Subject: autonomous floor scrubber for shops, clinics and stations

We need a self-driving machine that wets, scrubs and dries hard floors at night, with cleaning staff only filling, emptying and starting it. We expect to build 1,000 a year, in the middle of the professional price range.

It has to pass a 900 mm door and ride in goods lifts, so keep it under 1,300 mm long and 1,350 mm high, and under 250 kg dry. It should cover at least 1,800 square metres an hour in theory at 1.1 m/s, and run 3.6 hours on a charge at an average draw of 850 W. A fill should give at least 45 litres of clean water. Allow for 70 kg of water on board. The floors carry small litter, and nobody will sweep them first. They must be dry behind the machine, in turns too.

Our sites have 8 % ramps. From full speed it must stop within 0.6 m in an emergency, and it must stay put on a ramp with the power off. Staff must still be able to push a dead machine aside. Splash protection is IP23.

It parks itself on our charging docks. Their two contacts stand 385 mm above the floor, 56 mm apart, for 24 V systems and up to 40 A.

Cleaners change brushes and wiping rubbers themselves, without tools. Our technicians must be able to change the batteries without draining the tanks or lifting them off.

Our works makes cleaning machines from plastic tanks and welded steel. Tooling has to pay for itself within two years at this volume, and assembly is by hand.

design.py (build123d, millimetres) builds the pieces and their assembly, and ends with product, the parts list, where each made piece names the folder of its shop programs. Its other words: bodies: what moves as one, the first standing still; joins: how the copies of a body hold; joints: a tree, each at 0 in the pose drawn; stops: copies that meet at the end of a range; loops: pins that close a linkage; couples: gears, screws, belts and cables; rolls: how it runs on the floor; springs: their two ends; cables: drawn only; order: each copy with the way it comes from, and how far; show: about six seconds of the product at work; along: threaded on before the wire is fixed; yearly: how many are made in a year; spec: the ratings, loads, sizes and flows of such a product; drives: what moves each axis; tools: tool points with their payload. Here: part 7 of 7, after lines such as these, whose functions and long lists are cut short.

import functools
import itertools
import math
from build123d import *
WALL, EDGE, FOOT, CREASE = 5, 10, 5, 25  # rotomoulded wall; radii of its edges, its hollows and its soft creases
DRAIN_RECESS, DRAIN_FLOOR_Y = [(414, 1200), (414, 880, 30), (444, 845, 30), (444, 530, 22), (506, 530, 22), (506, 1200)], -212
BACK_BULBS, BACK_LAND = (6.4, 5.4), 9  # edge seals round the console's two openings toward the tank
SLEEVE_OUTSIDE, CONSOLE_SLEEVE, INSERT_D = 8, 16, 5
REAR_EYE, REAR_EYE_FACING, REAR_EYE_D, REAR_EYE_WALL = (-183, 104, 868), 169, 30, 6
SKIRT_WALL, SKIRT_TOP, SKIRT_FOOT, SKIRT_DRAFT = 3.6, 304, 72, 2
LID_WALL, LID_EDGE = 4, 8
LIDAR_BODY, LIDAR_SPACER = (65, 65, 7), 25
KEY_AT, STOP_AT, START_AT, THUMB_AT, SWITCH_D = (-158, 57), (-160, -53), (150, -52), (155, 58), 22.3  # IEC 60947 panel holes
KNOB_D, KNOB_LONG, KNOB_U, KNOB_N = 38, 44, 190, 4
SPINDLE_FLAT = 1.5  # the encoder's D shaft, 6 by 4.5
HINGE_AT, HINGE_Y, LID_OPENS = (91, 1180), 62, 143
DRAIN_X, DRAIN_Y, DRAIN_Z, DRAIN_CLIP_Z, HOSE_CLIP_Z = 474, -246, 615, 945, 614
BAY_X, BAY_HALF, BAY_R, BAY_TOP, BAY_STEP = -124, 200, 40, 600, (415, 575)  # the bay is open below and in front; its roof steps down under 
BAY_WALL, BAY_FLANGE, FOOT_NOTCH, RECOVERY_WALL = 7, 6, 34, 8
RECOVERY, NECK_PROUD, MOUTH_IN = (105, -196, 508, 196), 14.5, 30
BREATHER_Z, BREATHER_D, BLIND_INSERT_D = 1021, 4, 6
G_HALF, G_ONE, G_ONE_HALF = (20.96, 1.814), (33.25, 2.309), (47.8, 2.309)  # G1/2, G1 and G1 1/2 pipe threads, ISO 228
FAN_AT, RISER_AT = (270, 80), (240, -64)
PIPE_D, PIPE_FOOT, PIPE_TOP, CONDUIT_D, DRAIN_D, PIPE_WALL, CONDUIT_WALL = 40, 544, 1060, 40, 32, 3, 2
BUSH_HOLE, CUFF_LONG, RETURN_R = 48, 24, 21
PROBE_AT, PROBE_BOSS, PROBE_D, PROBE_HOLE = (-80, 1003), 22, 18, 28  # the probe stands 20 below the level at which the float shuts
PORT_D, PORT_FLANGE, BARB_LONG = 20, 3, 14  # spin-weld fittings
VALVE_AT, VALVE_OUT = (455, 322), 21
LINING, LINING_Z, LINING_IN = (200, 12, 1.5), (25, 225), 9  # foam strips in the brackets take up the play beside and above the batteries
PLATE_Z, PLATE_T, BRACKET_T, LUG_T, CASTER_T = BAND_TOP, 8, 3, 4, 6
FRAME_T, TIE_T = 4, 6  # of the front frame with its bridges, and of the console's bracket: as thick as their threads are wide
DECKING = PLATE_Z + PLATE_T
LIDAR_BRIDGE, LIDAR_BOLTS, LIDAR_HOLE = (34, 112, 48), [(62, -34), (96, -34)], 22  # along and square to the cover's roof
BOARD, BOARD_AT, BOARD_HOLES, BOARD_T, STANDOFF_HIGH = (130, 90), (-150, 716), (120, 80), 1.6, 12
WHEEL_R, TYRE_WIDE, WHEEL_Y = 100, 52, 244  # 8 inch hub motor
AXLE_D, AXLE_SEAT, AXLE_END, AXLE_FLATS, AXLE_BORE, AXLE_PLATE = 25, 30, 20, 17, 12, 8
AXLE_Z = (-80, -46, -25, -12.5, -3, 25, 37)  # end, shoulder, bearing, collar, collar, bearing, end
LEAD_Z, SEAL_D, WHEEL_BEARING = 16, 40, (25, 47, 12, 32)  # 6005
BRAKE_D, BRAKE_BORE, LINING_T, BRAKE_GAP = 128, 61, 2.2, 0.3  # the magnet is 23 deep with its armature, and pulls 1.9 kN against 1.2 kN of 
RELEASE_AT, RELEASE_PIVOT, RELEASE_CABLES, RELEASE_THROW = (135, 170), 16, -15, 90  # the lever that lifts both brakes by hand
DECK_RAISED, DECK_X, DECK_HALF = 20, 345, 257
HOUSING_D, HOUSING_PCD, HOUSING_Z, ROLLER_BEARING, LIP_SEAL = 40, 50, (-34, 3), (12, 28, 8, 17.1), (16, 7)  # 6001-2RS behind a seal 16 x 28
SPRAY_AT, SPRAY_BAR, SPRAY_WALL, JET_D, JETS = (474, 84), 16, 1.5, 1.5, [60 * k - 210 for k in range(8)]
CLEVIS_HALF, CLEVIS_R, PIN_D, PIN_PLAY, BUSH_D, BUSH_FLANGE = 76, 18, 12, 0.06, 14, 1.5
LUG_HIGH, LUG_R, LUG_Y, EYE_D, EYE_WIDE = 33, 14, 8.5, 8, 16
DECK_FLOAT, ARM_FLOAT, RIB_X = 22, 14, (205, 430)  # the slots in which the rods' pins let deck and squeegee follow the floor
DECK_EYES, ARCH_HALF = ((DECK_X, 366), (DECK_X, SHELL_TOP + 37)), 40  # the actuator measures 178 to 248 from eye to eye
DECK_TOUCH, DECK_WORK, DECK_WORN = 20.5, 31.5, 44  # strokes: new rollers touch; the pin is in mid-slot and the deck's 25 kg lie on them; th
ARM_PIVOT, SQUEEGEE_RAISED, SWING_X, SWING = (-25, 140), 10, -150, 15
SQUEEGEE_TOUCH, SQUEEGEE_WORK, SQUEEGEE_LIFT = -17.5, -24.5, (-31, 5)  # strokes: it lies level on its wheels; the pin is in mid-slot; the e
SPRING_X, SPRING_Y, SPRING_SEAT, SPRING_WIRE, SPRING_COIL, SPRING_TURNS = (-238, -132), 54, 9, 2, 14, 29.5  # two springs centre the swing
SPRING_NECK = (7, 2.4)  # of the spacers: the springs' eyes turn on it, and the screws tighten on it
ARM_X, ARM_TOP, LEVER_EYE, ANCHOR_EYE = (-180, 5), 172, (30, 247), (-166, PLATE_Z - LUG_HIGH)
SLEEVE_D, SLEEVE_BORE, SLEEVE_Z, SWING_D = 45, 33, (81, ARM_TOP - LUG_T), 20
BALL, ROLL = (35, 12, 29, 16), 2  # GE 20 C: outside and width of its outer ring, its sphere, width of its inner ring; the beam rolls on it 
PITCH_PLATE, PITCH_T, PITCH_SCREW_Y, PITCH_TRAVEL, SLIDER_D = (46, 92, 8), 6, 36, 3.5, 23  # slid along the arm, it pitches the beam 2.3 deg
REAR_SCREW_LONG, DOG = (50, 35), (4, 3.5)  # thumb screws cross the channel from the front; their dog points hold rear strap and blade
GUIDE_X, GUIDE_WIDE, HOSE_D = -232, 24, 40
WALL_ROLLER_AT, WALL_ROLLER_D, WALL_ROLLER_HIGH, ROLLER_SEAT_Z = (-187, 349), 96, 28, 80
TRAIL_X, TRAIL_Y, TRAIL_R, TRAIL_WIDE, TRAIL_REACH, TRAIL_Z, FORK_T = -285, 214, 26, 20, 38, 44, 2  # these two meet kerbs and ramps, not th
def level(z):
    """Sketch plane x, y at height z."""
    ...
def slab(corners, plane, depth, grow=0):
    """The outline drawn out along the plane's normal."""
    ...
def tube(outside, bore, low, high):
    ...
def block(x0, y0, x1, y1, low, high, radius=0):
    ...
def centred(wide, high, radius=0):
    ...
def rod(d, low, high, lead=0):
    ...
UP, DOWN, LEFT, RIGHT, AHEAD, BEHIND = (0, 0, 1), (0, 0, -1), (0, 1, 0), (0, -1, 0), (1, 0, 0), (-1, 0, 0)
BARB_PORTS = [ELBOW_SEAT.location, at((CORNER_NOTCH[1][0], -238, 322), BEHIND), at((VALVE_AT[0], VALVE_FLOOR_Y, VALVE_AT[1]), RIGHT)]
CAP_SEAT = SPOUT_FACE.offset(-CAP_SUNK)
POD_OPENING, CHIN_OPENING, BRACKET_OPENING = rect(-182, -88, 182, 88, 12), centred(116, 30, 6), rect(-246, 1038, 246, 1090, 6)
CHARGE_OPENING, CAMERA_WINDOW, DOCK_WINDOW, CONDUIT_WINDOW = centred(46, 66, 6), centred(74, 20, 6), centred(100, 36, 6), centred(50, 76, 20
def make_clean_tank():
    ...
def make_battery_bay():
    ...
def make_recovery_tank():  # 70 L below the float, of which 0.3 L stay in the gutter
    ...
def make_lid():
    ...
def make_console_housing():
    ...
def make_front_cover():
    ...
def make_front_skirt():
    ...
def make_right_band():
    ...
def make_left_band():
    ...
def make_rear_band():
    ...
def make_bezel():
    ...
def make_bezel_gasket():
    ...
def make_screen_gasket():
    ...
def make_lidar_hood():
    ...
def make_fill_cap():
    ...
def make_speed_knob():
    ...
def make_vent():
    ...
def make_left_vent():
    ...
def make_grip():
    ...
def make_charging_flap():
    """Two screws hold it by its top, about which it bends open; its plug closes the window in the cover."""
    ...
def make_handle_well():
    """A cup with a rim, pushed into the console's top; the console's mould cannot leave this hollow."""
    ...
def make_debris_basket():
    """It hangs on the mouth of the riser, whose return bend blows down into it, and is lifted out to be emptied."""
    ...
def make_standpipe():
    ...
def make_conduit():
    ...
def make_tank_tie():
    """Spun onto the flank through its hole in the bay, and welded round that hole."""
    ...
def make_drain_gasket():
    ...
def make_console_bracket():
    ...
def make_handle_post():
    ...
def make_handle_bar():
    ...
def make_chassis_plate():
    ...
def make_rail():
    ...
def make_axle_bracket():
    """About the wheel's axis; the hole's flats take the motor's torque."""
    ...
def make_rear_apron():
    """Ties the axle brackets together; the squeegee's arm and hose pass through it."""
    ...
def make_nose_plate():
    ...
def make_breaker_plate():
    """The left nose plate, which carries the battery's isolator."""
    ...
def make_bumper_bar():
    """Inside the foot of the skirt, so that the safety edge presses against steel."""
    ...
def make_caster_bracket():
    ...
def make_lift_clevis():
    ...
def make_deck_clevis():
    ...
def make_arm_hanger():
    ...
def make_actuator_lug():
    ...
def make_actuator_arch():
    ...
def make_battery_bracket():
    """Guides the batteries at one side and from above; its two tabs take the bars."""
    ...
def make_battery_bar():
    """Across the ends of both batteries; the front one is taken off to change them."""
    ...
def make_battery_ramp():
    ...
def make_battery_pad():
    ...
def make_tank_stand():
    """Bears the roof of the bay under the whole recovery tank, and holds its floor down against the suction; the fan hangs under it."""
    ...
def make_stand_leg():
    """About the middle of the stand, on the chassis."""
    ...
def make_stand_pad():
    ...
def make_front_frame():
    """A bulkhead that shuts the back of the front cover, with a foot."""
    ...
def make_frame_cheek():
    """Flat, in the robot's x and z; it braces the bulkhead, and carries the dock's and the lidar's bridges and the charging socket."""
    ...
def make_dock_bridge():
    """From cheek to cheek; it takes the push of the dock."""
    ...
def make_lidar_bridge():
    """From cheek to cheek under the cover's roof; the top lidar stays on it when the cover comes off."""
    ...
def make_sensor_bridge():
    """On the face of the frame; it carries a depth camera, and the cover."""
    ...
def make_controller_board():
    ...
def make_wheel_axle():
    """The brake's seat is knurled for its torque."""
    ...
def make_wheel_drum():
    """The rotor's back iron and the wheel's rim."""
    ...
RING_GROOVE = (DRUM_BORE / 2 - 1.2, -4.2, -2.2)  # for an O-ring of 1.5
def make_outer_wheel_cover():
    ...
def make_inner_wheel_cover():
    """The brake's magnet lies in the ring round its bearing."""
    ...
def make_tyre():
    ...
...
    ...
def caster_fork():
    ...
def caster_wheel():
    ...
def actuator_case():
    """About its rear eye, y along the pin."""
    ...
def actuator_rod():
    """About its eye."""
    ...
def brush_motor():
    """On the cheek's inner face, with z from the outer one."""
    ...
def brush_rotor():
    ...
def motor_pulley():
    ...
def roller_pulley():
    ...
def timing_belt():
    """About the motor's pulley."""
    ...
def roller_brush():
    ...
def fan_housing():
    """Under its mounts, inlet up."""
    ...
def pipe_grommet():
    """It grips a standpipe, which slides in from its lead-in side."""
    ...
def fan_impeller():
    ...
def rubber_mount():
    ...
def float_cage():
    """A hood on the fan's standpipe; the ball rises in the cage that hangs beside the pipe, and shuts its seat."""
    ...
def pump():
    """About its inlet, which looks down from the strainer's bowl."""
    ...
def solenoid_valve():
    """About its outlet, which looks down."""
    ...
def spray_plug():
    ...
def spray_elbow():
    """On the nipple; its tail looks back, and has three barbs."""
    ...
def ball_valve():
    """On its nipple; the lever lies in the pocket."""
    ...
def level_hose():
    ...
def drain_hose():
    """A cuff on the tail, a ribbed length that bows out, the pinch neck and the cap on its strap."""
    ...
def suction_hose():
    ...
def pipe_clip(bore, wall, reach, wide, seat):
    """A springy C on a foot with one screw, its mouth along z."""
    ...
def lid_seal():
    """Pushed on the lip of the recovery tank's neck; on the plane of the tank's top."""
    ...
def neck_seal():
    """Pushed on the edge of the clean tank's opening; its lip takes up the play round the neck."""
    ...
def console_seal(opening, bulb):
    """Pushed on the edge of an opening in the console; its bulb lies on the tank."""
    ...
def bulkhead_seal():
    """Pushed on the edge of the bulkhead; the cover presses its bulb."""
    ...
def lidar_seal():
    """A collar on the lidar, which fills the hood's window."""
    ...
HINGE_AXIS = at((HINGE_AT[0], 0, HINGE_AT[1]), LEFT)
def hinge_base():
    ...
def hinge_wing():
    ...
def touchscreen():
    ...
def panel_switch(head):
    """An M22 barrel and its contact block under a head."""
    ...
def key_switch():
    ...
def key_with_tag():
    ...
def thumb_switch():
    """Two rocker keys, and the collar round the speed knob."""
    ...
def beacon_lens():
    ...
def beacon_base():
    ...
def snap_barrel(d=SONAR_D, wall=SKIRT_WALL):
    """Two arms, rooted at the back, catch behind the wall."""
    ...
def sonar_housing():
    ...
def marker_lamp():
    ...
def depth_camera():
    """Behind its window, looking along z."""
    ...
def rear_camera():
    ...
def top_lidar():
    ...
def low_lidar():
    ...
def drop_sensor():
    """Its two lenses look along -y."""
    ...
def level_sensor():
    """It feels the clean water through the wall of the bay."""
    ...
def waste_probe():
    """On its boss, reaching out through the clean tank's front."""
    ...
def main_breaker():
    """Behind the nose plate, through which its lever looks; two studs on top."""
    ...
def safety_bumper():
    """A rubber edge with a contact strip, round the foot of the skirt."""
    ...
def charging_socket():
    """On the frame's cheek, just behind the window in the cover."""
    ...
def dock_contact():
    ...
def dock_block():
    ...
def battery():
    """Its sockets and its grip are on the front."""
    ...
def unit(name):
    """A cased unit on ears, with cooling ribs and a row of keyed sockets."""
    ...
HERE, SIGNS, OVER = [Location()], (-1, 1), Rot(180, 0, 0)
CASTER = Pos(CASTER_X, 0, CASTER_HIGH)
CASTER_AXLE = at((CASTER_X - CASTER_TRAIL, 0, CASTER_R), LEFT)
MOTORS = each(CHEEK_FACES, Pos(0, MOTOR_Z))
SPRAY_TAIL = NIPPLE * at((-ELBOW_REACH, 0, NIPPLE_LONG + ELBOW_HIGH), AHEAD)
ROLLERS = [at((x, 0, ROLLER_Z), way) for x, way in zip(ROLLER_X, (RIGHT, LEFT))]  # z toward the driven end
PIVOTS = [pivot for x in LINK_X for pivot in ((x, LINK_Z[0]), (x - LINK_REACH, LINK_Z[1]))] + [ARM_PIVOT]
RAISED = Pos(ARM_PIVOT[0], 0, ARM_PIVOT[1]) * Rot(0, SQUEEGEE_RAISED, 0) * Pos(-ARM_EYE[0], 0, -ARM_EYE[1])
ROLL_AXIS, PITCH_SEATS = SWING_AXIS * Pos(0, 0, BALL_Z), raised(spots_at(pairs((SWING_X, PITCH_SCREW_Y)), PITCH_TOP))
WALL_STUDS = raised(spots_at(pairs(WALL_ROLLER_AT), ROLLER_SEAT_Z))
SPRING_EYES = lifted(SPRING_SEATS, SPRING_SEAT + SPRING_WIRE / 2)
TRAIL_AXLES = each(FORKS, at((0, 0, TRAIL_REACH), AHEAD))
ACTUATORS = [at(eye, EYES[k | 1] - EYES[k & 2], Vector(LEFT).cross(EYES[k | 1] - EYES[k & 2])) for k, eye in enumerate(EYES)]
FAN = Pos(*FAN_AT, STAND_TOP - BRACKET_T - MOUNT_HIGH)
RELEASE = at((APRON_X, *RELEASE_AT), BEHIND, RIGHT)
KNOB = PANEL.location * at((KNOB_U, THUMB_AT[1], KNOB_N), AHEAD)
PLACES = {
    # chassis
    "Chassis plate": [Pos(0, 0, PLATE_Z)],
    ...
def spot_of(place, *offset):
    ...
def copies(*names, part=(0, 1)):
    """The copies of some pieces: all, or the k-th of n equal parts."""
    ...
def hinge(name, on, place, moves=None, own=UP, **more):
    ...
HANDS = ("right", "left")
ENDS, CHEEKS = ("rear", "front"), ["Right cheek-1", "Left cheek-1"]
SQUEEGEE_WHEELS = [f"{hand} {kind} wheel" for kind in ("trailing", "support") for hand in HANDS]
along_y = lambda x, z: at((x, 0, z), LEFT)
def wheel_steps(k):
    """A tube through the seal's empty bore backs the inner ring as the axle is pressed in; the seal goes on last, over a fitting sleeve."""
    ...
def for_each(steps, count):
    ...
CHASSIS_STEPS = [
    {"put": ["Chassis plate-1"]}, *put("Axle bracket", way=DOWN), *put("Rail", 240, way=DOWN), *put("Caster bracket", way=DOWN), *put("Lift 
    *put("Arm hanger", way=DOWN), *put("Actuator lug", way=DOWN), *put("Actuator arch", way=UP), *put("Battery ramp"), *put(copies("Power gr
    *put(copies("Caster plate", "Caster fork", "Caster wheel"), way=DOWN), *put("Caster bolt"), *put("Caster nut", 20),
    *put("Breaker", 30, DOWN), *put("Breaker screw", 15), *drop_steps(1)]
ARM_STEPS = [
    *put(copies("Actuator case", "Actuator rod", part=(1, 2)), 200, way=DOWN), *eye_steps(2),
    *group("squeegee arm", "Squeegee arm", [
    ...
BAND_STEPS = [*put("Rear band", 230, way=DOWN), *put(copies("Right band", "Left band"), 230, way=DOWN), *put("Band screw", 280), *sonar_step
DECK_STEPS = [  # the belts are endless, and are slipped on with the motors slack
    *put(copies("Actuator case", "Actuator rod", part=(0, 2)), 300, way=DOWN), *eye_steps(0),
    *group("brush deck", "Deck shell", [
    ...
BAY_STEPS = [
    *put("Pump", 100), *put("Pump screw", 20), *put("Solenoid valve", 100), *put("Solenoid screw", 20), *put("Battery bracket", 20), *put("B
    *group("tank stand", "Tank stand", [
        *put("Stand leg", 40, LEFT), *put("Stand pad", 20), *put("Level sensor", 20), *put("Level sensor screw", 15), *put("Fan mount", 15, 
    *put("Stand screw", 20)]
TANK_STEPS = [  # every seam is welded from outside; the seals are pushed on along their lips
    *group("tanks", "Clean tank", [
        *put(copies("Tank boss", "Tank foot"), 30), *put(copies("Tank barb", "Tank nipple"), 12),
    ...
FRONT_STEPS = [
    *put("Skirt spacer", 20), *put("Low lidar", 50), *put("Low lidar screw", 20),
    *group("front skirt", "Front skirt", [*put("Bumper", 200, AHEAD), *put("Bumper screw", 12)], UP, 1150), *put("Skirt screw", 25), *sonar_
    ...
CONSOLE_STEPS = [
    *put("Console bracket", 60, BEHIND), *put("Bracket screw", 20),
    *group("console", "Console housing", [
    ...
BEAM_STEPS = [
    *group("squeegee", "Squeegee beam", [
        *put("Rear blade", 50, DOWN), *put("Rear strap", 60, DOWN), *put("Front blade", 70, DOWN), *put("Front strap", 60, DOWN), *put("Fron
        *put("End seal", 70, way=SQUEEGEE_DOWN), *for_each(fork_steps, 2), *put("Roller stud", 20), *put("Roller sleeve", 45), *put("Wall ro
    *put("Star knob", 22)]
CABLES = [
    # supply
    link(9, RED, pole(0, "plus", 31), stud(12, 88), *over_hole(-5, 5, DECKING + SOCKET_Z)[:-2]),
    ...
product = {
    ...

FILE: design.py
    "joints": [
        *(hinge(f"{hand} wheel", "frame", along_y(0, WHEEL_R) * Pos(0, 0, s * WHEEL_Y)) for hand, s in zip(HANDS, SIGNS)),
        hinge("caster swivel", "frame", CASTER), hinge("caster wheel", "caster swivel", CASTER_AXLE),
        hinge("rear link", "frame", along_y(*PIVOTS[0])), hinge("front link", "frame", along_y(*PIVOTS[2])), hinge("deck", "rear link", along_y(*PIVOTS[1])),
        hinge("deck actuator", "frame", along_y(*DECK_EYES[0])),
        hinge("deck lift", "deck actuator", ACTUATORS[0], "deck rod", type="slide", range=[-DECK_RAISED, DECK_WORN], after={"deck float.slide": 0}),
        hinge("deck float", "deck", ACTUATORS[1], "deck pin", type="turn-slide", about=list(LEFT), range=[0, DECK_FLOAT], holds_by="load", after={"deck lift": DECK_TOUCH}),
        *(hinge(f"{end} roller", "deck", ROLLERS[k]) for k, end in enumerate(ENDS)),
        *(hinge(f"{end} rotor", "deck", MOTORS[k]) for k, end in enumerate(ENDS)),
        hinge("squeegee arm", "frame", along_y(*ARM_PIVOT)), hinge("squeegee actuator", "frame", along_y(*ANCHOR_EYE)),
        hinge("squeegee lift", "squeegee actuator", ACTUATORS[2], "squeegee rod", type="slide", range=list(SQUEEGEE_LIFT), after={"squeegee float.slide": 0}),
        hinge("squeegee float", "squeegee arm", RAISED * Pos(LEVER_EYE[0], 0, LEVER_EYE[1]), "squeegee pin", BEHIND, type="turn-slide", about=list(LEFT), range=[0, ARM_FLOAT], holds_by="load", after={"squeegee lift": SQUEEGEE_TOUCH}),
        hinge("squeegee roll", "squeegee arm", ROLL_AXIS, own=AHEAD, range=[-ROLL, ROLL], holds_by="load"),
        hinge("squeegee swing", "squeegee roll", ROLL_AXIS, "squeegee", range=[-SWING, SWING], holds_by="load"),
        *(hinge(f"{hand} wall roller", "squeegee", WALL_STUDS[k]) for k, hand in enumerate(HANDS)),
        *(hinge(name, "squeegee", axle) for name, axle in zip(SQUEEGEE_WHEELS, TRAIL_AXLES)),
        hinge("fan", "frame", FAN),
        hinge("lid", "frame", HINGE_AXIS, own=DOWN, range=[0, LID_OPENS], holds_by=["Hinge base-1", "Hinge wing-1"]),
        hinge("brake release", "frame", RELEASE * RELEASE_AXIS, range=[0, RELEASE_THROW], holds_by=["Release base-1", "Release lever-1"]),
        hinge("speed knob", "frame", KNOB, holds_by=["Thumb switch-1", "Knob spindle-1"])],
    # The arm's pivot lies over the drive axle, so the beam pitches with the slope of the floor behind the wheels.
    "loops": [{"between": between, "at": spot_of(place), "axis": list(LEFT)} for between, place in (
        (["front link", "deck"], along_y(*PIVOTS[3])), (["deck rod", "deck pin"], ACTUATORS[1]), (["squeegee rod", "squeegee pin"], ACTUATORS[3]))],
    "stops": [*({"joint": "squeegee swing", "at": s * SWING, "between": ["Stop pin-1", "Stop plate-1"]} for s in SIGNS),
              *({"joint": "squeegee roll", "at": s * ROLL, "between": ["Swing bush-1", "Pitch plate-1"]} for s in SIGNS),
              *({"joint": joint, "at": end, "between": between} for joint, far, between in (
                  ("deck float.slide", DECK_FLOAT, ["Eye pin-2", "Deck lug-1"]), ("squeegee float.slide", ARM_FLOAT, ["Eye pin-4", "Lift lever-1"]), ("brake release", RELEASE_THROW, ["Release lever-1", "Release base-1"])) for end in (0, far)),
              {"joint": "lid", "at": LID_OPENS, "between": ["Lid-1", "Hinge base-1"]}, {"joint": "lid", "at": 0, "between": ["Lid-1", "Lid gasket-1"]}],
    "springs": [{"copy": spring, "from": ["squeegee", spot_of(SPRING_EYES[k])], "to": ["squeegee arm", spot_of(SPRING_EYES[k + 2])]} for k, spring in enumerate(copies("Centring spring"))],
    "couples": [{"follows": f"{end} rotor", "drive": f"{end} roller", "between": [f"Motor pulley-{k}", f"Roller pulley-{k}"], "belt": f"Timing belt-{k}"} for k, end in enumerate(ENDS, 1)],
    "drives": [
        *({"joint": f"{hand} wheel", "by": [f"Hub stator-{k}", f"Magnet ring-{k}"], "rated": 15, "peak": 23, "speed": 636, "brake": True} for k, hand in enumerate(HANDS, 1)),
        *({"joint": f"{end} roller", "by": [f"Brush motor-{k}", f"Brush rotor-{k}"], "rated": 4, "peak": 6, "speed": 3600} for k, end in enumerate(ENDS, 1)),
        # what holds an actuator is its self-locking screw, not a brake
        *({"joint": joint, "by": [f"Actuator case-{k}", f"Actuator rod-{k}"], "rated": 750, "peak": 1000, "speed": 12, "brake": True} for k, joint in enumerate(("deck lift", "squeegee lift"), 1)),
        {"joint": "fan", "by": ["Vacuum fan-1", "Fan impeller-1"], "rated": 0.12, "peak": 0.2, "speed": 96000}],
    "tools": [{"on": "Recovery tank-1", "at": [(RECOVERY[0] + RECOVERY[2]) / 2, 0, BAY_TOP + RECOVERY_WALL], "payload_kg": 70}],  # the water that it carries
    "rolls": {"along": list(AHEAD), "wheels": [["right wheel", "Tyre-1"], ["left wheel", "Tyre-2"], ["caster wheel", "Caster wheel-1"]]},
    # Rails. 25.6 V from two batteries in series and their fuses, through the 100 A breaker, to the fuse block, 16 mm2; every return goes to the bus bar.
    #   The breaker is the isolator: a hand reaches it through the skirt's left arch, and with it open nothing beyond is live.
    #   Charging socket and dock contacts feed the fuse block through the dual diode and a 50 A fuse, 10 mm2; both are dead until a charger drives them.
    #   Through the contactor, 16 mm2, and the drive fuse block: wheel drive 60 A and brush drive 40 A on 10 mm2, vacuum motor 15 A on 2.5 mm2.
    #   Through the fuse block: safety relay 2 A; controller board 7.5 A, which makes 5 V 1 A and 3.3 V; converter 7.5 A, which the key turns on,
    #   and which gives 12 V 10 A for computer with screen, router, lidars and sensor hub.
    #   Safety relay: it watches both contacts of the stop button with the key switch, the bumper's 8k2 end resistor, the socket's interlock and the brake lever's switch, and its
    #   contact closes the board's V_RUN. That rail feeds both actuator bridges, the pump, the solenoid and the contactor's coil, so a stop, a touch, a thrown lever or a broken lead cuts all seven drives.
    #   It also reads both wheels' encoders. Once they stand still after a touch, it mutes the bumper alone and closes again for backing off, by computer or thumb switch:
    #   0.1 m/s and 0.3 m at most. A wheel that turns forward or faster opens it, and the mute ends when the edge is free.
    #   Wheel drive: hub motors, their Hall sensors, encoders and brakes, one cable through each axle. Without supply the windings are open and the friction brakes close:
    #   480 N, which holds 270 kg on 18 %. The lever on the rear apron lifts both brakes by Bowden cables, for pushing; nothing drives until it is home again.
    #   Brush drive: both brush motors and their encoders.
    #   Controller board: a bridge and a potentiometer input for each actuator; switches for pump, solenoid, contactor, lamps and beacon; the fan's speed and tacho;
    #   inputs for the relay's state, start button, keys and knob; RS485 to the sensor hub. CAN runs from the computer through wheel drive and brush drive to the board.
    #   Sensor hub, 12 V and RS485 on each port: two chains of sonars, the console's pair, four drop sensors, the clean water's level, and the waste probe, which stops the pump.
    #   Computer: three cameras and the screen on USB; on its second CAN port both batteries' BMS, which count the charge and report current, voltage and temperature.
    "cables": CABLES,
    "order": [*CHASSIS_STEPS, *BAND_STEPS, *ARM_STEPS, *for_each(wheel_steps, 2), *DECK_STEPS, *BAY_STEPS, *TANK_STEPS, *FRONT_STEPS, *CONSOLE_STEPS, *BEAM_STEPS],
    "show": [
        {"move": {"deck lift": DECK_TOUCH, "deck float.slide": 0, "squeegee lift": SQUEEGEE_TOUCH, "squeegee float.slide": 0}, "seconds": 0.9},
        {"move": {"deck lift": DECK_WORK, "deck float.slide": DECK_FLOAT / 2, "squeegee lift": SQUEEGEE_WORK, "squeegee float.slide": ARM_FLOAT / 2}, "seconds": 0.4},
        {"move": {"roll": 450, "rear roller": 1440, "front roller": 1440, "fan": 3600, "squeegee swing": 12}, "seconds": 1.6, "steady": True},
        {"move": {"roll": 900, "rear roller": 2880, "front roller": 2880, "fan": 7200, "squeegee swing": -12}, "seconds": 1.6, "steady": True},
        {"move": {"deck lift": -DECK_RAISED, "deck float.slide": 0, "squeegee lift": 0, "squeegee float.slide": 0, "squeegee swing": 0}, "seconds": 1.2},
        {"move": {"lid": 70}, "seconds": 1}],
    "spec": {"size": [1160, 810, 1210], "grams": 199000, "volts": 25.6, "watts": 850, "run_hours": 3.6, "ip": 23, "flows": [
        {"of": "water", "bar": 0.05, "in": spot_of(CAP_SEAT.location, 0, 0, -30), "out": spot_of(BARB_PORTS[2], 0, -25, VALVE_OUT), "bore": 6},
        {"of": "water", "bar": 0.5, "in": spot_of(SPRAY_TAIL, 0, 0, 3), "out": [SPRAY_AT[0], JETS[0], SPRAY_AT[1] - SPRAY_BAR / 2 + 0.5], "bore": 1.2},
        {"of": "air", "bar": 0.12, "in": [*RISER_AT, PIPE_FOOT + 5], "out": [*FAN_AT, PIPE_FOOT + 5], "bore": 8}]}}

if __name__ == "__main__":
    assembly = Compound(children=[
        *[place * piece for piece in [make_chassis_plate()] for place in PLACES["Chassis plate"]],  # Chassis plate
        *[place * piece for piece in [make_rail()] for place in PLACES["Rail"]],  # Rail
        *[place * piece for piece in [make_axle_bracket()] for place in PLACES["Axle bracket"]],  # Axle bracket
        *[place * piece for piece in [make_nose_plate()] for place in PLACES["Nose plate"]],  # Nose plate
        *[place * piece for piece in [make_breaker_plate()] for place in PLACES["Breaker plate"]],  # Breaker plate
        *[place * piece for piece in [make_bumper_bar()] for place in PLACES["Bumper bar"]],  # Bumper bar
        *[place * piece for piece in [make_rear_apron()] for place in PLACES["Rear apron"]],  # Rear apron
        *[place * piece for piece in [screw("ISO4762", 6, 12)] for place in PLACES["Apron screw"]],  # Apron screw
        *[place * piece for piece in [release_base()] for place in PLACES["Release base"]],  # Release base
        *[place * piece for piece in [release_lever()] for place in PLACES["Release lever"]],  # Release lever
        *[place * piece for piece in [screw("ISO7380", 4, 8)] for place in PLACES["Release screw"]],  # Release screw
        *[place * piece for piece in [release_magnet()] for place in PLACES["Release magnet"]],  # Release magnet
        *[place * piece for piece in [release_switch()] for place in PLACES["Release switch"]],  # Release switch
        *[place * piece for piece in [screw("ISO7380", 4, 6)] for place in PLACES["Release switch screw"]],  # Release switch screw
        *[place * piece for piece in [make_caster_bracket()] for place in PLACES["Caster bracket"]],  # Caster bracket
        *[place * piece for piece in [make_lift_clevis()] for place in PLACES["Lift clevis"]],  # Lift clevis
        *[place * piece for piece in [make_arm_hanger()] for place in PLACES["Arm hanger"]],  # Arm hanger
        *[place * piece for piece in [make_actuator_lug()] for place in PLACES["Actuator lug"]],  # Actuator lug
        *[place * piece for piece in [make_actuator_arch()] for place in PLACES["Actuator arch"]],  # Actuator arch
        *[place * piece for piece in [make_battery_ramp()] for place in PLACES["Battery ramp"]],  # Battery ramp
        *[place * piece for piece in [grommet(64)] for place in PLACES["Power grommet"]],  # Power grommet
        *[place * piece for piece in [grommet(48)] for place in PLACES["Front grommet"]],  # Front grommet
        *[place * piece for piece in [drop_sensor()] for place in PLACES["Drop sensor"]],  # Drop sensor
        *[place * piece for piece in [screw("ISO7380", 4, 6)] for place in PLACES["Drop sensor screw"]],  # Drop sensor screw
        *[place * piece for piece in [main_breaker()] for place in PLACES["Breaker"]],  # Breaker
        *[place * piece for piece in [screw("ISO7380", 4, 10)] for place in PLACES["Breaker screw"]],  # Breaker screw
        *[place * piece for piece in [caster_plate()] for place in PLACES["Caster plate"]],  # Caster plate
        *[place * piece for piece in [caster_fork()] for place in PLACES["Caster fork"]],  # Caster fork
        *[place * piece for piece in [caster_wheel()] for place in PLACES["Caster wheel"]],  # Caster wheel
        *[place * piece for piece in [screw("ISO4762", 8, 25)] for place in PLACES["Caster bolt"]],  # Caster bolt
        *[place * piece for piece in [lock_nut(8)] for place in PLACES["Caster nut"]],  # Caster nut
        *[place * piece for piece in [make_wheel_axle()] for place in PLACES["Wheel axle"]],  # Wheel axle
        *[place * piece for piece in [lock_nut(AXLE_END)] for place in PLACES["Axle nut"]],  # Axle nut
        *[place * piece for piece in [axle_grommet()] for place in PLACES["Axle grommet"]],  # Axle grommet
        *[place * piece for piece in [hub_stator()] for place in PLACES["Hub stator"]],  # Hub stator
        *[place * piece for piece in [magnet_ring()] for place in PLACES["Magnet ring"]],  # Magnet ring
        *[place * piece for piece in [brake_coil()] for place in PLACES["Brake coil"]],  # Brake coil
        *[place * piece for piece in [tube(BRAKE_D, 100, BELL_Z, BELL_Z + LINING_T)] for place in PLACES["Brake disc"]],  # Brake disc
        *[place * piece for piece in [tube(64, AXLE_SEAT + 0.04, LEAD_Z + 4, AXLE_Z[5] - 2.6)] for place in PLACES["Encoder head"]],  # Encoder head
        *[place * piece for piece in [tube(62, 52, AXLE_Z[5] - 2, AXLE_Z[5])] for place in PLACES["Encoder ring"]],  # Encoder ring
        *[place * piece for piece in [make_wheel_drum()] for place in PLACES["Wheel drum"]],  # Wheel drum
        *[place * piece for piece in [make_tyre()] for place in PLACES["Tyre"]],  # Tyre
        *[place * piece for piece in [make_outer_wheel_cover()] for place in PLACES["Outer wheel cover"]],  # Outer wheel cover
        *[place * piece for piece in [make_inner_wheel_cover()] for place in PLACES["Inner wheel cover"]],  # Inner wheel cover
        *[place * piece for piece in [o_ring(2 * RING_GROOVE[0], 1.5)] for place in PLACES["Cover O-ring"]],  # Cover O-ring
        *[place * piece for piece in [inner_ring(WHEEL_BEARING)] for place in PLACES["Wheel bearing inner"]],  # Wheel bearing inner
        *[place * piece for piece in [outer_ring(WHEEL_BEARING)] for place in PLACES["Wheel bearing outer"]],  # Wheel bearing outer
        *[place * piece for piece in [tube(SEAL_D, AXLE_D, -7, 0)] for place in PLACES["Shaft seal"]],  # Shaft seal
        *[place * piece for piece in [screw("ISO4762", 4, 12)] for place in PLACES["Wheel screw"]],  # Wheel screw
        *[place * piece for piece in [make_deck_shell()] for place in PLACES["Deck shell"]],  # Deck shell
        *[place * piece for piece in [make_right_cheek()] for place in PLACES["Right cheek"]],  # Right cheek
        *[place * piece for piece in [make_left_cheek()] for place in PLACES["Left cheek"]],  # Left cheek
        *[place * piece for piece in [make_idler_plate()] for place in PLACES["Idler plate"]],  # Idler plate
        *[place * piece for piece in [make_deck_lug()] for place in PLACES["Deck lug"]],  # Deck lug
        *[place * piece for piece in [make_spray_bar()] for place in PLACES["Spray bar"]],  # Spray bar
        *[place * piece for piece in [make_spray_nipple()] for place in PLACES["Spray nipple"]],  # Spray nipple
        *[place * piece for piece in [make_spray_end()] for place in PLACES["Spray end"]],  # Spray end
        *[place * piece for piece in [spray_plug()] for place in PLACES["Spray plug"]],  # Spray plug
        *[place * piece for piece in [spray_elbow()] for place in PLACES["Spray elbow"]],  # Spray elbow
        *[place * piece for piece in [make_deck_clevis()] for place in PLACES["Deck clevis"]],  # Deck clevis
        *[place * piece for piece in [make_leaf_lug()] for place in PLACES["Leaf lug"]],  # Leaf lug
        *[place * piece for piece in [brush_motor()] for place in PLACES["Brush motor"]],  # Brush motor
        *[place * piece for piece in [brush_rotor()] for place in PLACES["Brush rotor"]],  # Brush rotor
        *[place * piece for piece in [screw("ISO7380", 5, 12)] for place in PLACES["Motor screw"]],  # Motor screw
        *[place * piece for piece in [motor_pulley()] for place in PLACES["Motor pulley"]],  # Motor pulley
        *[place * piece for piece in [roller_pulley()] for place in PLACES["Roller pulley"]],  # Roller pulley
        *[place * piece for piece in [timing_belt()] for place in PLACES["Timing belt"]],  # Timing belt
        *[place * piece for piece in [roller_brush()] for place in PLACES["Roller brush"]],  # Roller brush
        *[place * piece for piece in [make_bearing_housing()] for place in PLACES["Bearing housing"]],  # Bearing housing
        *[place * piece for piece in [screw("ISO7380", 4, 8)] for place in PLACES["Housing screw"]],  # Housing screw
        *[place * piece for piece in [inner_ring(ROLLER_BEARING)] for place in PLACES["Roller bearing inner"]],  # Roller bearing inner
        *[place * piece for piece in [outer_ring(ROLLER_BEARING)] for place in PLACES["Roller bearing outer"]],  # Roller bearing outer
        *[place * piece for piece in [tube(ROLLER_BEARING[1] + 0.2, LIP_SEAL[0], 0, LIP_SEAL[1] - 0.3)] for place in PLACES["Roller seal"]],  # Roller seal
        *[place * piece for piece in [make_roller_hub()] for place in PLACES["Roller hub"]],  # Roller hub
        *[place * piece for piece in [rod(6, 0, 36, 0.6)] for place in PLACES["Cross pin"]],  # Cross pin
        *[place * piece for piece in [e_clip(PIN_D)] for place in PLACES["Hub clip"]],  # Hub clip
        *[place * piece for piece in [make_belt_guard()] for place in PLACES["Belt guard"]],  # Belt guard
        *[place * piece for piece in [screw("ISO7380", 4, 6)] for place in PLACES["Guard screw"]],  # Guard screw
        *[place * piece for piece in [make_blade_carrier()] for place in PLACES["Blade carrier"]],  # Blade carrier
        *[place * piece for piece in [make_blade_leaf()] for place in PLACES["Blade leaf"]],  # Blade leaf
        *[place * piece for piece in [make_side_blade()] for place in PLACES["Side blade"]],  # Side blade
        *[place * piece for piece in [make_side_strap()] for place in PLACES["Side strap"]],  # Side strap
        *[place * piece for piece in [flat_thumb_screw(10)] for place in PLACES["Strap screw"]],  # Strap screw
        *[place * piece for piece in [thumb_screw(10)] for place in PLACES["Thumb screw"]],  # Thumb screw
        *[place * piece for piece in [make_debris_drawer()] for place in PLACES["Debris drawer"]],  # Debris drawer
        *[place * piece for piece in [make_drawer_end()] for place in PLACES["Drawer end"]],  # Drawer end
        *[place * piece for piece in [make_drawer_front()] for place in PLACES["Drawer front"]],  # Drawer front
        *[place * piece for piece in [make_drawer_runner()] for place in PLACES["Drawer runner"]],  # Drawer runner
        *[place * piece for piece in [make_lift_yoke()] for place in PLACES["Lift yoke"]],  # Lift yoke
        *[place * piece for piece in [flanged_bush(PIN_D + 0.05, BUSH_D, 20, LUG_T)] for place in PLACES["Pivot bush"]],  # Pivot bush
        *[place * piece for piece in [make_pivot_pin()] for place in PLACES["Pivot pin"]],  # Pivot pin
        *[place * piece for piece in [e_clip(PIN_D)] for place in PLACES["Pivot clip"]],  # Pivot clip
        *[place * piece for piece in [actuator_case()] for place in PLACES["Actuator case"]],  # Actuator case
        *[place * piece for piece in [actuator_rod()] for place in PLACES["Actuator rod"]],  # Actuator rod
        *[place * piece for piece in [make_eye_pin()] for place in PLACES["Eye pin"]],  # Eye pin
        *[place * piece for piece in [tube(*EYE_WASHER[:2], 0, EYE_WASHER[2])] for place in PLACES["Eye washer"]],  # Eye washer
        *[place * piece for piece in [e_clip(EYE_D)] for place in PLACES["Eye clip"]],  # Eye clip
        *[place * piece for piece in [make_squeegee_arm()] for place in PLACES["Squeegee arm"]],  # Squeegee arm
        *[place * piece for piece in [make_lift_lever()] for place in PLACES["Lift lever"]],  # Lift lever
        *[place * piece for piece in [make_swing_sleeve()] for place in PLACES["Swing sleeve"]],  # Swing sleeve
        *[place * piece for piece in [make_stop_plate()] for place in PLACES["Stop plate"]],  # Stop plate
        *[place * piece for piece in [flanged_bush(SWING_D - 0.08, SLIDER_D, 30, PITCH_T + 0.8)] for place in PLACES["Swing bush"]],  # Swing bush
        *[place * piece for piece in [ball_outer()] for place in PLACES["Swing bearing outer"]],  # Swing bearing outer
        *[place * piece for piece in [ball_inner()] for place in PLACES["Swing bearing inner"]],  # Swing bearing inner
        *[place * piece for piece in [make_pitch_plate()] for place in PLACES["Pitch plate"]],  # Pitch plate
        *[place * piece for piece in [tube(15, 5.3, 0, 1.2)] for place in PLACES["Pitch washer"]],  # Pitch washer
        *[place * piece for piece in [screw("ISO4762", 5, 12)] for place in PLACES["Pitch screw"]],  # Pitch screw
        *[place * piece for piece in [make_squeegee_carrier()] for place in PLACES["Squeegee carrier"]],  # Squeegee carrier
        *[place * piece for piece in [make_swing_pin()] for place in PLACES["Swing pin"]],  # Swing pin
        *[place * piece for piece in [make_stop_pin()] for place in PLACES["Stop pin"]],  # Stop pin
        *[place * piece for piece in [make_hose_guide()] for place in PLACES["Hose guide"]],  # Hose guide
        *[place * piece for piece in [tube(30, 10.5, 0, 2.5)] for place in PLACES["Swing washer"]],  # Swing washer
        *[place * piece for piece in [lock_nut(10)] for place in PLACES["Swing nut"]],  # Swing nut
        *[place * piece for piece in [tube(10, 5.3, 0, SPRING_SEAT) + tube(SPRING_NECK[0], 5.3, SPRING_SEAT, SPRING_SEAT + SPRING_NECK[1])] for place in PLACES["Spring spacer"]],  # Spring spacer
        *[place * piece for piece in [centring_spring()] for place in PLACES["Centring spring"]],  # Centring spring
        *[place * piece for piece in [screw("ISO7380", 5, 16)] for place in PLACES["Spring screw"]],  # Spring screw
        *[place * piece for piece in [make_squeegee_beam()] for place in PLACES["Squeegee beam"]],  # Squeegee beam
        *[place * piece for piece in [make_rear_blade()] for place in PLACES["Rear blade"]],  # Rear blade
        *[place * piece for piece in [make_rear_strap()] for place in PLACES["Rear strap"]],  # Rear strap
        *[place * piece for piece in [make_front_blade()] for place in PLACES["Front blade"]],  # Front blade
        *[place * piece for piece in [make_front_strap()] for place in PLACES["Front strap"]],  # Front strap
        *[place * piece for piece in [make_end_seal()] for place in PLACES["End seal"]],  # End seal
        *[place * piece for piece in [dog_screw(REAR_SCREW_LONG[0])] for place in PLACES["Rear blade screw"]],  # Rear blade screw
        *[place * piece for piece in [dog_screw(REAR_SCREW_LONG[1])] for place in PLACES["Wing blade screw"]],  # Wing blade screw
        *[place * piece for piece in [flat_thumb_screw(12)] for place in PLACES["Front blade screw"]],  # Front blade screw
        *[place * piece for piece in [star_knob()] for place in PLACES["Star knob"]],  # Star knob
        *[place * piece for piece in [make_wall_roller()] for place in PLACES["Wall roller"]],  # Wall roller
        *[place * piece for piece in [rod(8, -55, 0, 0.8)] for place in PLACES["Roller stud"]],  # Roller stud
        *[place * piece for piece in [tube(16, 8.3, 0, WALL_ROLLER_HIGH + 1)] for place in PLACES["Roller sleeve"]],  # Roller sleeve
        *[place * piece for piece in [tube(24, 8.4, 0, 2)] for place in PLACES["Roller washer"]],  # Roller washer
        *[place * piece for piece in [dome_nut()] for place in PLACES["Dome nut"]],  # Dome nut
        *[place * piece for piece in [make_wheel_shim()] for place in PLACES["Wheel shim"]],  # Wheel shim
        *[place * piece for piece in [make_trailing_fork()] for place in PLACES["Trailing fork"]],  # Trailing fork
        *[place * piece for piece in [screw("ISO4762", 5, 12)] for place in PLACES["Fork screw"]],  # Fork screw
        *[place * piece for piece in [make_trailing_wheel()] for place in PLACES["Trailing wheel"]],  # Trailing wheel
        *[place * piece for piece in [tube(10, 6.3, FORK_T - FORK_HALF, FORK_HALF - FORK_T)] for place in PLACES["Trailing sleeve"]],  # Trailing sleeve
        *[place * piece for piece in [screw("ISO7380", 6, 35)] for place in PLACES["Trailing bolt"]],  # Trailing bolt
        *[place * piece for piece in [lock_nut(6)] for place in PLACES["Trailing nut"]],  # Trailing nut
        *[place * piece for piece in [suction_hose()] for place in PLACES["Suction hose"]],  # Suction hose
        *[place * piece for piece in [battery()] for place in PLACES["Battery"]],  # Battery
        *[place * piece for piece in [make_battery_pad()] for place in PLACES["Battery pad"]],  # Battery pad
        *[place * piece for piece in [make_battery_bracket()] for place in PLACES["Battery bracket"]],  # Battery bracket
        *[place * piece for piece in [slab(centred(*LINING[:2]), level(0), LINING[2])] for place in PLACES["Battery lining"]],  # Battery lining
        *[place * piece for piece in [screw("ISO4762", 6, 10)] for place in PLACES["Battery screw"]],  # Battery screw
        *[place * piece for piece in [make_battery_bar()] for place in PLACES["Battery bar"]],  # Battery bar
        *[place * piece for piece in [screw("ISO7380", 5, 10)] for place in PLACES["Battery bar screw"]],  # Battery bar screw
        *[place * piece for piece in [pump()] for place in PLACES["Pump"]],  # Pump
        *[place * piece for piece in [screw("ISO7380", 5, 8)] for place in PLACES["Pump screw"]],  # Pump screw
        *[place * piece for piece in [solenoid_valve()] for place in PLACES["Solenoid valve"]],  # Solenoid valve
        *[place * piece for piece in [screw("ISO7380", 4, 8)] for place in PLACES["Solenoid screw"]],  # Solenoid screw
        *[place * piece for piece in [make_tank_stand()] for place in PLACES["Tank stand"]],  # Tank stand
        *[place * piece for piece in [make_stand_leg()] for place in PLACES["Stand leg"]],  # Stand leg
        *[place * piece for piece in [screw("ISO4762", 6, 10)] for place in PLACES["Stand screw"]],  # Stand screw
        *[place * piece for piece in [level_sensor()] for place in PLACES["Level sensor"]],  # Level sensor
        *[place * piece for piece in [screw("ISO7380", 3, 5)] for place in PLACES["Level sensor screw"]],  # Level sensor screw
        *[place * piece for piece in [make_stand_pad()] for place in PLACES["Stand pad"]],  # Stand pad
        *[place * piece for piece in [rubber_mount()] for place in PLACES["Fan mount"]],  # Fan mount
        *[place * piece for piece in [screw("ISO7380", 6, 10)] for place in PLACES["Mount screw"]],  # Mount screw
        *[place * piece for piece in [screw("ISO4762", 6, 10)] for place in PLACES["Fan screw"]],  # Fan screw
        *[place * piece for piece in [fan_housing()] for place in PLACES["Vacuum fan"]],  # Vacuum fan
        *[place * piece for piece in [pipe_grommet()] for place in PLACES["Pipe grommet"]],  # Pipe grommet
        *[place * piece for piece in [fan_impeller()] for place in PLACES["Fan impeller"]],  # Fan impeller
        *[place * piece for piece in [make_clean_tank()] for place in PLACES["Clean tank"]],  # Clean tank
        *[place * piece for piece in [make_recovery_tank()] for place in PLACES["Recovery tank"]],  # Recovery tank
        *[place * piece for piece in [make_battery_bay()] for place in PLACES["Battery bay"]],  # Battery bay
        *[place * piece for piece in [make_standpipe()] for place in PLACES["Standpipe"]],  # Standpipe
        *[place * piece for piece in [pipe_bush()] for place in PLACES["Pipe bush"]],  # Pipe bush
        *[place * piece for piece in [roof_grommet()] for place in PLACES["Roof grommet"]],  # Roof grommet
        *[place * piece for piece in [nut(G_ONE_HALF[0], 58, 9) + tube(68, G_ONE_HALF[0], 0, 3)] for place in PLACES["Back nut"]],  # Back nut

        *[place * piece for piece in [neck_seal()] for place in PLACES["Neck seal"]],  # Neck seal
        *[place * piece for piece in [make_conduit()] for place in PLACES["Conduit"]],  # Conduit
        *[place * piece for piece in [make_tank_tie()] for place in PLACES["Tank tie"]],  # Tank tie
        *[place * piece for piece in [drain_tail()] for place in PLACES["Drain tube"]],  # Drain tube
        *[place * piece for piece in [drain_boss()] for place in PLACES["Drain boss"]],  # Drain boss
        *[place * piece for piece in [make_drain_gasket()] for place in PLACES["Drain gasket"]],  # Drain gasket
        *[place * piece for piece in [weld_socket(PROBE_BOSS, 16, -8, PORT_FLANGE)] for place in PLACES["Probe boss"]],  # Probe boss
        *[place * piece for piece in [grommet(PROBE_HOLE, WALL, PROBE_D - 1, 0.8)] for place in PLACES["Probe grommet"]],  # Probe grommet
        *[place * piece for piece in [waste_probe()] for place in PLACES["Waste probe"]],  # Waste probe
        *[place * piece for piece in [weld_boss(PORT_FLANGE)] for place in PLACES["Tank boss"]],  # Tank boss
        *[place * piece for piece in [weld_boss(BAY_FLANGE)] for place in PLACES["Tank foot"]],  # Tank foot
        *[place * piece for piece in [weld_barb()] for place in PLACES["Tank barb"]],  # Tank barb
        *[place * piece for piece in [weld_barb(G_HALF[0])] for place in PLACES["Tank nipple"]],  # Tank nipple
        *[place * piece for piece in [screw("ISO4762", 8, 20)] for place in PLACES["Tank screw"]],  # Tank screw
        *[place * piece for piece in [tube(48, PIPE_D - 1.2, 0, CUFF_LONG) + tube(48, HOSE_D - 3, -CUFF_LONG, 0)] for place in PLACES["Riser cuff"]],  # Riser cuff
        *[place * piece for piece in [worm_clamp(47.2)] for place in PLACES["Riser clamp"]],  # Riser clamp
        *[place * piece for piece in [float_cage()] for place in PLACES["Float cage"]],  # Float cage
        *[place * piece for piece in [make_debris_basket()] for place in PLACES["Debris basket"]],  # Debris basket
        *[place * piece for piece in [return_bend()] for place in PLACES["Inlet elbow"]],  # Inlet elbow
        *[place * piece for piece in [make_fill_cap()] for place in PLACES["Fill cap"]],  # Fill cap
        *[place * piece for piece in [ball_valve()] for place in PLACES["Ball valve"]],  # Ball valve
        *[place * piece for piece in [level_hose()] for place in PLACES["Level hose"]],  # Level hose
        *[place * piece for piece in [worm_clamp(26.4)] for place in PLACES["Level hose clamp"]],  # Level hose clamp
        *[place * piece for piece in [pipe_clip(26, 1.2, 20, 16, 1.5)] for place in PLACES["Level hose clip"]],  # Level hose clip
        *[place * piece for piece in [drain_hose()] for place in PLACES["Drain hose"]],  # Drain hose
        *[place * piece for piece in [band_clamp(39.2)] for place in PLACES["Drain clamp"]],  # Drain clamp
        *[place * piece for piece in [pipe_clip(35.6, 4, DRAIN_FLOOR_Y - DRAIN_Y, 28, 4)] for place in PLACES["Drain hose clip"]],  # Drain hose clip
        *[place * piece for piece in [rod(BLIND_INSERT_D, -9.5, 0) - rod(4, -8, 0)] for place in PLACES["Clip insert"]],  # Clip insert
        *[place * piece for piece in [screw("ISO7380", 4, 8)] for place in PLACES["Clip screw"]],  # Clip screw
        *[place * piece for piece in [make_lid()] for place in PLACES["Lid"]],  # Lid
        *[place * piece for piece in [lid_seal()] for place in PLACES["Lid gasket"]],  # Lid gasket
        *[place * piece for piece in [hinge_base()] for place in PLACES["Hinge base"]],  # Hinge base
        *[place * piece for piece in [hinge_wing()] for place in PLACES["Hinge wing"]],  # Hinge wing
        *[place * piece for piece in [insert(LID_WALL)] for place in PLACES["Lid insert"]],  # Lid insert
        *[place * piece for piece in [screw("ISO7380", 4, 8)] for place in PLACES["Wing screw"]],  # Wing screw
        *[place * piece for piece in [screw("ISO7380", 4, 8)] for place in PLACES["Hinge screw"]],  # Hinge screw
        *[place * piece for piece in [make_rear_band()] for place in PLACES["Rear band"]],  # Rear band
        *[place * piece for piece in [make_right_band()] for place in PLACES["Right band"]],  # Right band
        *[place * piece for piece in [make_left_band()] for place in PLACES["Left band"]],  # Left band
        *[place * piece for piece in [screw("ISO7380", 4, 10)] for place in PLACES["Band screw"]],  # Band screw
        *[place * piece for piece in [make_front_skirt()] for place in PLACES["Front skirt"]],  # Front skirt
        *[place * piece for piece in [tube(12, 5.3, 0, SKIRT_TOP - SKIRT_WALL - DECKING)] for place in PLACES["Skirt spacer"]],  # Skirt spacer
        *[place * piece for piece in [screw("ISO7380", 5, 20)] for place in PLACES["Skirt screw"]],  # Skirt screw
        *[place * piece for piece in [safety_bumper()] for place in PLACES["Bumper"]],  # Bumper
        *[place * piece for piece in [screw("ISO7380", 5, 8)] for place in PLACES["Bumper screw"]],  # Bumper screw
        *[place * piece for piece in [sonar_housing()] for place in PLACES["Sonar"]],  # Sonar
        *[place * piece for piece in [tube(18.6, 14, -1, 2.6)] for place in PLACES["Sonar transducer"]],  # Sonar transducer
        *[place * piece for piece in [marker_lamp()] for place in PLACES["Marker lamp"]],  # Marker lamp
        *[place * piece for piece in [make_front_frame()] for place in PLACES["Front frame"]],  # Front frame
        *[place * piece for piece in [make_frame_cheek()] for place in PLACES["Frame cheek"]],  # Frame cheek
        *[place * piece for piece in [bulkhead_seal()] for place in PLACES["Bulkhead seal"]],  # Bulkhead seal
        *[place * piece for piece in [make_dock_bridge()] for place in PLACES["Dock bridge"]],  # Dock bridge
        *[place * piece for piece in [make_lidar_bridge()] for place in PLACES["Lidar bridge"]],  # Lidar bridge
        *[place * piece for piece in [screw("ISO7380", 6, 20)] for place in PLACES["Cheek bolt"]],  # Cheek bolt
        *[place * piece for piece in [lock_nut(6)] for place in PLACES["Cheek nut"]],  # Cheek nut
        *[place * piece for piece in [screw("ISO4762", 6, 10)] for place in PLACES["Frame screw"]],  # Frame screw
        *[place * piece for piece in [screw("ISO4762", 8, 16)] for place in PLACES["Tie screw"]],  # Tie screw
        *[place * piece for piece in [tube(4.2, 3, 0, STANDOFF_HIGH)] for place in PLACES["Standoff"]],  # Standoff
        *[place * piece for piece in [make_controller_board()] for place in PLACES["Controller board"]],  # Controller board
        *[place * piece for piece in [screw("ISO4762", 3, 8)] for place in PLACES["Board screw"]],  # Board screw
        *[place * piece for piece in [unit("Navigation computer")] for place in PLACES["Navigation computer"]],  # Navigation computer
        *[place * piece for piece in [unit("Wheel drive")] for place in PLACES["Wheel drive"]],  # Wheel drive
        *[place * piece for piece in [unit("Brush drive")] for place in PLACES["Brush drive"]],  # Brush drive
        *[place * piece for piece in [unit("Converter")] for place in PLACES["Converter"]],  # Converter
        *[place * piece for piece in [unit("Contactor")] for place in PLACES["Contactor"]],  # Contactor
        *[place * piece for piece in [unit("Fuse block")] for place in PLACES["Fuse block"]],  # Fuse block
        *[place * piece for piece in [unit("Drive fuse block")] for place in PLACES["Drive fuse block"]],  # Drive fuse block
        *[place * piece for piece in [unit("Bus bar")] for place in PLACES["Bus bar"]],  # Bus bar
        *[place * piece for piece in [unit("Charge diode")] for place in PLACES["Charge diode"]],  # Charge diode
        *[place * piece for piece in [unit("Safety relay")] for place in PLACES["Safety relay"]],  # Safety relay
        *[place * piece for piece in [unit("Router")] for place in PLACES["Router"]],  # Router
        *[place * piece for piece in [unit("Sensor hub")] for place in PLACES["Sensor hub"]],  # Sensor hub
        *[place * piece for piece in [screw("ISO7380", 4, 6)] for place in PLACES["Unit screw"]],  # Unit screw
        *[place * piece for piece in [make_sensor_bridge()] for place in PLACES["Sensor bridge"]],  # Sensor bridge
        *[place * piece for piece in [screw("ISO7380", 4, 8)] for place in PLACES["Bridge screw"]],  # Bridge screw
        *[place * piece for piece in [depth_camera()] for place in PLACES["Depth camera"]],  # Depth camera
        *[place * piece for piece in [screw("ISO7380", 4, 6)] for place in PLACES["Camera screw"]],  # Camera screw
        *[place * piece for piece in [low_lidar()] for place in PLACES["Low lidar"]],  # Low lidar
        *[place * piece for piece in [screw("ISO7380", 4, 8)] for place in PLACES["Low lidar screw"]],  # Low lidar screw
        *[place * piece for piece in [make_front_cover()] for place in PLACES["Front cover"]],  # Front cover
        *[place * piece for piece in [tube(9, 4.3, 0, 0.8)] for place in PLACES["Cover washer"]],  # Cover washer
        *[place * piece for piece in [screw("ISO7380", 4, 8)] for place in PLACES["Cover screw"]],  # Cover screw
        *[place * piece for piece in [make_lidar_hood()] for place in PLACES["Lidar hood"]],  # Lidar hood
        *[place * piece for piece in [tapping_screw(13)] for place in PLACES["Hood screw"]],  # Hood screw
        *[place * piece for piece in [lidar_seal()] for place in PLACES["Lidar seal"]],  # Lidar seal
        *[place * piece for piece in [tube(8, 3.2, 0, LIDAR_SPACER)] for place in PLACES["Lidar spacer"]],  # Lidar spacer
        *[place * piece for piece in [grommet(LIDAR_HOLE, FRAME_T, LIDAR_HOLE - 5, 0.8)] for place in PLACES["Lidar grommet"]],  # Lidar grommet
        *[place * piece for piece in [top_lidar()] for place in PLACES["Top lidar"]],  # Top lidar
        *[place * piece for piece in [screw("ISO4762", 3, 35)] for place in PLACES["Top lidar screw"]],  # Top lidar screw
        *[place * piece for piece in [dock_block()] for place in PLACES["Dock block"]],  # Dock block
        *[place * piece for piece in [dock_contact()] for place in PLACES["Dock contact"]],  # Dock contact
        *[place * piece for piece in [screw("ISO7380", 6, 14)] for place in PLACES["Dock screw"]],  # Dock screw
        *[place * piece for piece in [charging_socket()] for place in PLACES["Charging socket"]],  # Charging socket
        *[place * piece for piece in [screw("ISO7380", 4, 8)] for place in PLACES["Socket screw"]],  # Socket screw
        *[place * piece for piece in [make_charging_flap()] for place in PLACES["Charging flap"]],  # Charging flap
        *[place * piece for piece in [screw("ISO7380", 4, 12)] for place in PLACES["Flap screw"]],  # Flap screw
        *[place * piece for piece in [nut(4, 7, 3.2)] for place in PLACES["Flap nut"]],  # Flap nut
        *[place * piece for piece in [make_console_bracket()] for place in PLACES["Console bracket"]],  # Console bracket
        *[place * piece for piece in [screw("ISO4762", 8, 16)] for place in PLACES["Bracket screw"]],  # Bracket screw
        *[place * piece for piece in [make_console_housing()] for place in PLACES["Console housing"]],  # Console housing
        *[place * piece for piece in [console_seal(BRACKET_OPENING, BACK_BULBS[0])] for place in PLACES["Bracket gasket"]],  # Bracket gasket
        *[place * piece for piece in [console_seal(CONDUIT_WINDOW, BACK_BULBS[1])] for place in PLACES["Conduit gasket"]],  # Conduit gasket
        *[place * piece for piece in [tube(SLEEVE_OUTSIDE, 6.3, -CONSOLE_SLEEVE, 0)] for place in PLACES["Console sleeve"]],  # Console sleeve
        *[place * piece for piece in [tube(12, 6.4, 0, 1.6)] for place in PLACES["Console washer"]],  # Console washer
        *[place * piece for piece in [screw("ISO7380", 6, 25)] for place in PLACES["Console screw"]],  # Console screw
        *[place * piece for piece in [tube(24, 8.4, 0, 2)] for place in PLACES["Foot washer"]],  # Foot washer
        *[place * piece for piece in [screw("ISO4762", 8, 20)] for place in PLACES["Foot screw"]],  # Foot screw
        *[place * piece for piece in [insert(5)] for place in PLACES["Console insert"]],  # Console insert
        *[place * piece for piece in [make_bezel()] for place in PLACES["Bezel"]],  # Bezel
        *[place * piece for piece in [make_bezel_gasket()] for place in PLACES["Bezel gasket"]],  # Bezel gasket
        *[place * piece for piece in [screw("ISO4762", 4, 10)] for place in PLACES["Bezel screw"]],  # Bezel screw
        *[place * piece for piece in [touchscreen()] for place in PLACES["Touchscreen"]],  # Touchscreen
        *[place * piece for piece in [make_screen_gasket()] for place in PLACES["Screen gasket"]],  # Screen gasket
        *[place * piece for piece in [tapping_screw(9.5)] for place in PLACES["Screen screw"]],  # Screen screw
        *[place * piece for piece in [key_switch()] for place in PLACES["Key switch"]],  # Key switch
        *[place * piece for piece in [key_with_tag()] for place in PLACES["Key"]],  # Key
        *[place * piece for piece in [panel_switch([(14, 0), (14, 4), (9, 5), (9, 12), (15, 13), (14, 24, 5), (0, 26)])] for place in PLACES["Stop button"]],  # Stop button
        *[place * piece for piece in [panel_switch([(15, 0), (14, 3, 1), (11, 3), (11, 4.5, 1), (0, 5)])] for place in PLACES["Start button"]],  # Start button
        *[place * piece for piece in [thumb_switch()] for place in PLACES["Thumb switch"]],  # Thumb switch
        *[place * piece for piece in [rod(6, THUMB_AT[0] + 2.2 - KNOB_U, KNOB_LONG - 2.5) - block(SPINDLE_FLAT, -3, 3, 3, KNOB_LONG - 12, KNOB_LONG)] for place in PLACES["Knob spindle"]],  # Knob spindle
        *[place * piece for piece in [make_speed_knob()] for place in PLACES["Speed knob"]],  # Speed knob
        *[place * piece for piece in [nut(22, 26, 5)] for place in PLACES["Switch nut"]],  # Switch nut
        *[place * piece for piece in [beacon_base()] for place in PLACES["Beacon base"]],  # Beacon base
        *[place * piece for piece in [beacon_lens()] for place in PLACES["Beacon lens"]],  # Beacon lens
        *[place * piece for piece in [screw("ISO7380", 4, 12)] for place in PLACES["Beacon screw"]],  # Beacon screw
        *[place * piece for piece in [make_handle_post()] for place in PLACES["Handle post"]],  # Handle post
        *[place * piece for piece in [make_handle_bar()] for place in PLACES["Handle bar"]],  # Handle bar
        *[place * piece for piece in [screw("ISO4762", 6, 25)] for place in PLACES["Handle screw"]],  # Handle screw
        *[place * piece for piece in [tube(15, 5.3, 0, 1.2)] for place in PLACES["Post washer"]],  # Post washer
        *[place * piece for piece in [screw("ISO7380", 5, 16)] for place in PLACES["Post screw"]],  # Post screw
        *[place * piece for piece in [make_handle_well()] for place in PLACES["Handle well"]],  # Handle well
        *[place * piece for piece in [make_vent()] for place in PLACES["Vent"]],  # Vent
        *[place * piece for piece in [make_left_vent()] for place in PLACES["Left vent"]],  # Left vent
        *[place * piece for piece in [make_grip()] for place in PLACES["Grip"]],  # Grip
        *[place * piece for piece in [snap_barrel(REAR_EYE_D, REAR_EYE_WALL) + rod(REAR_EYE_D + 3, 0, 1.5, 0.5)] for place in PLACES["Rear sensor"]],  # Rear sensor
        *[place * piece for piece in [rear_camera()] for place in PLACES["Rear camera"]],  # Rear camera
        *[place * piece for piece in [screw("ISO7380", 4, 8)] for place in PLACES["Rear camera screw"]],  # Rear camera screw
    ])
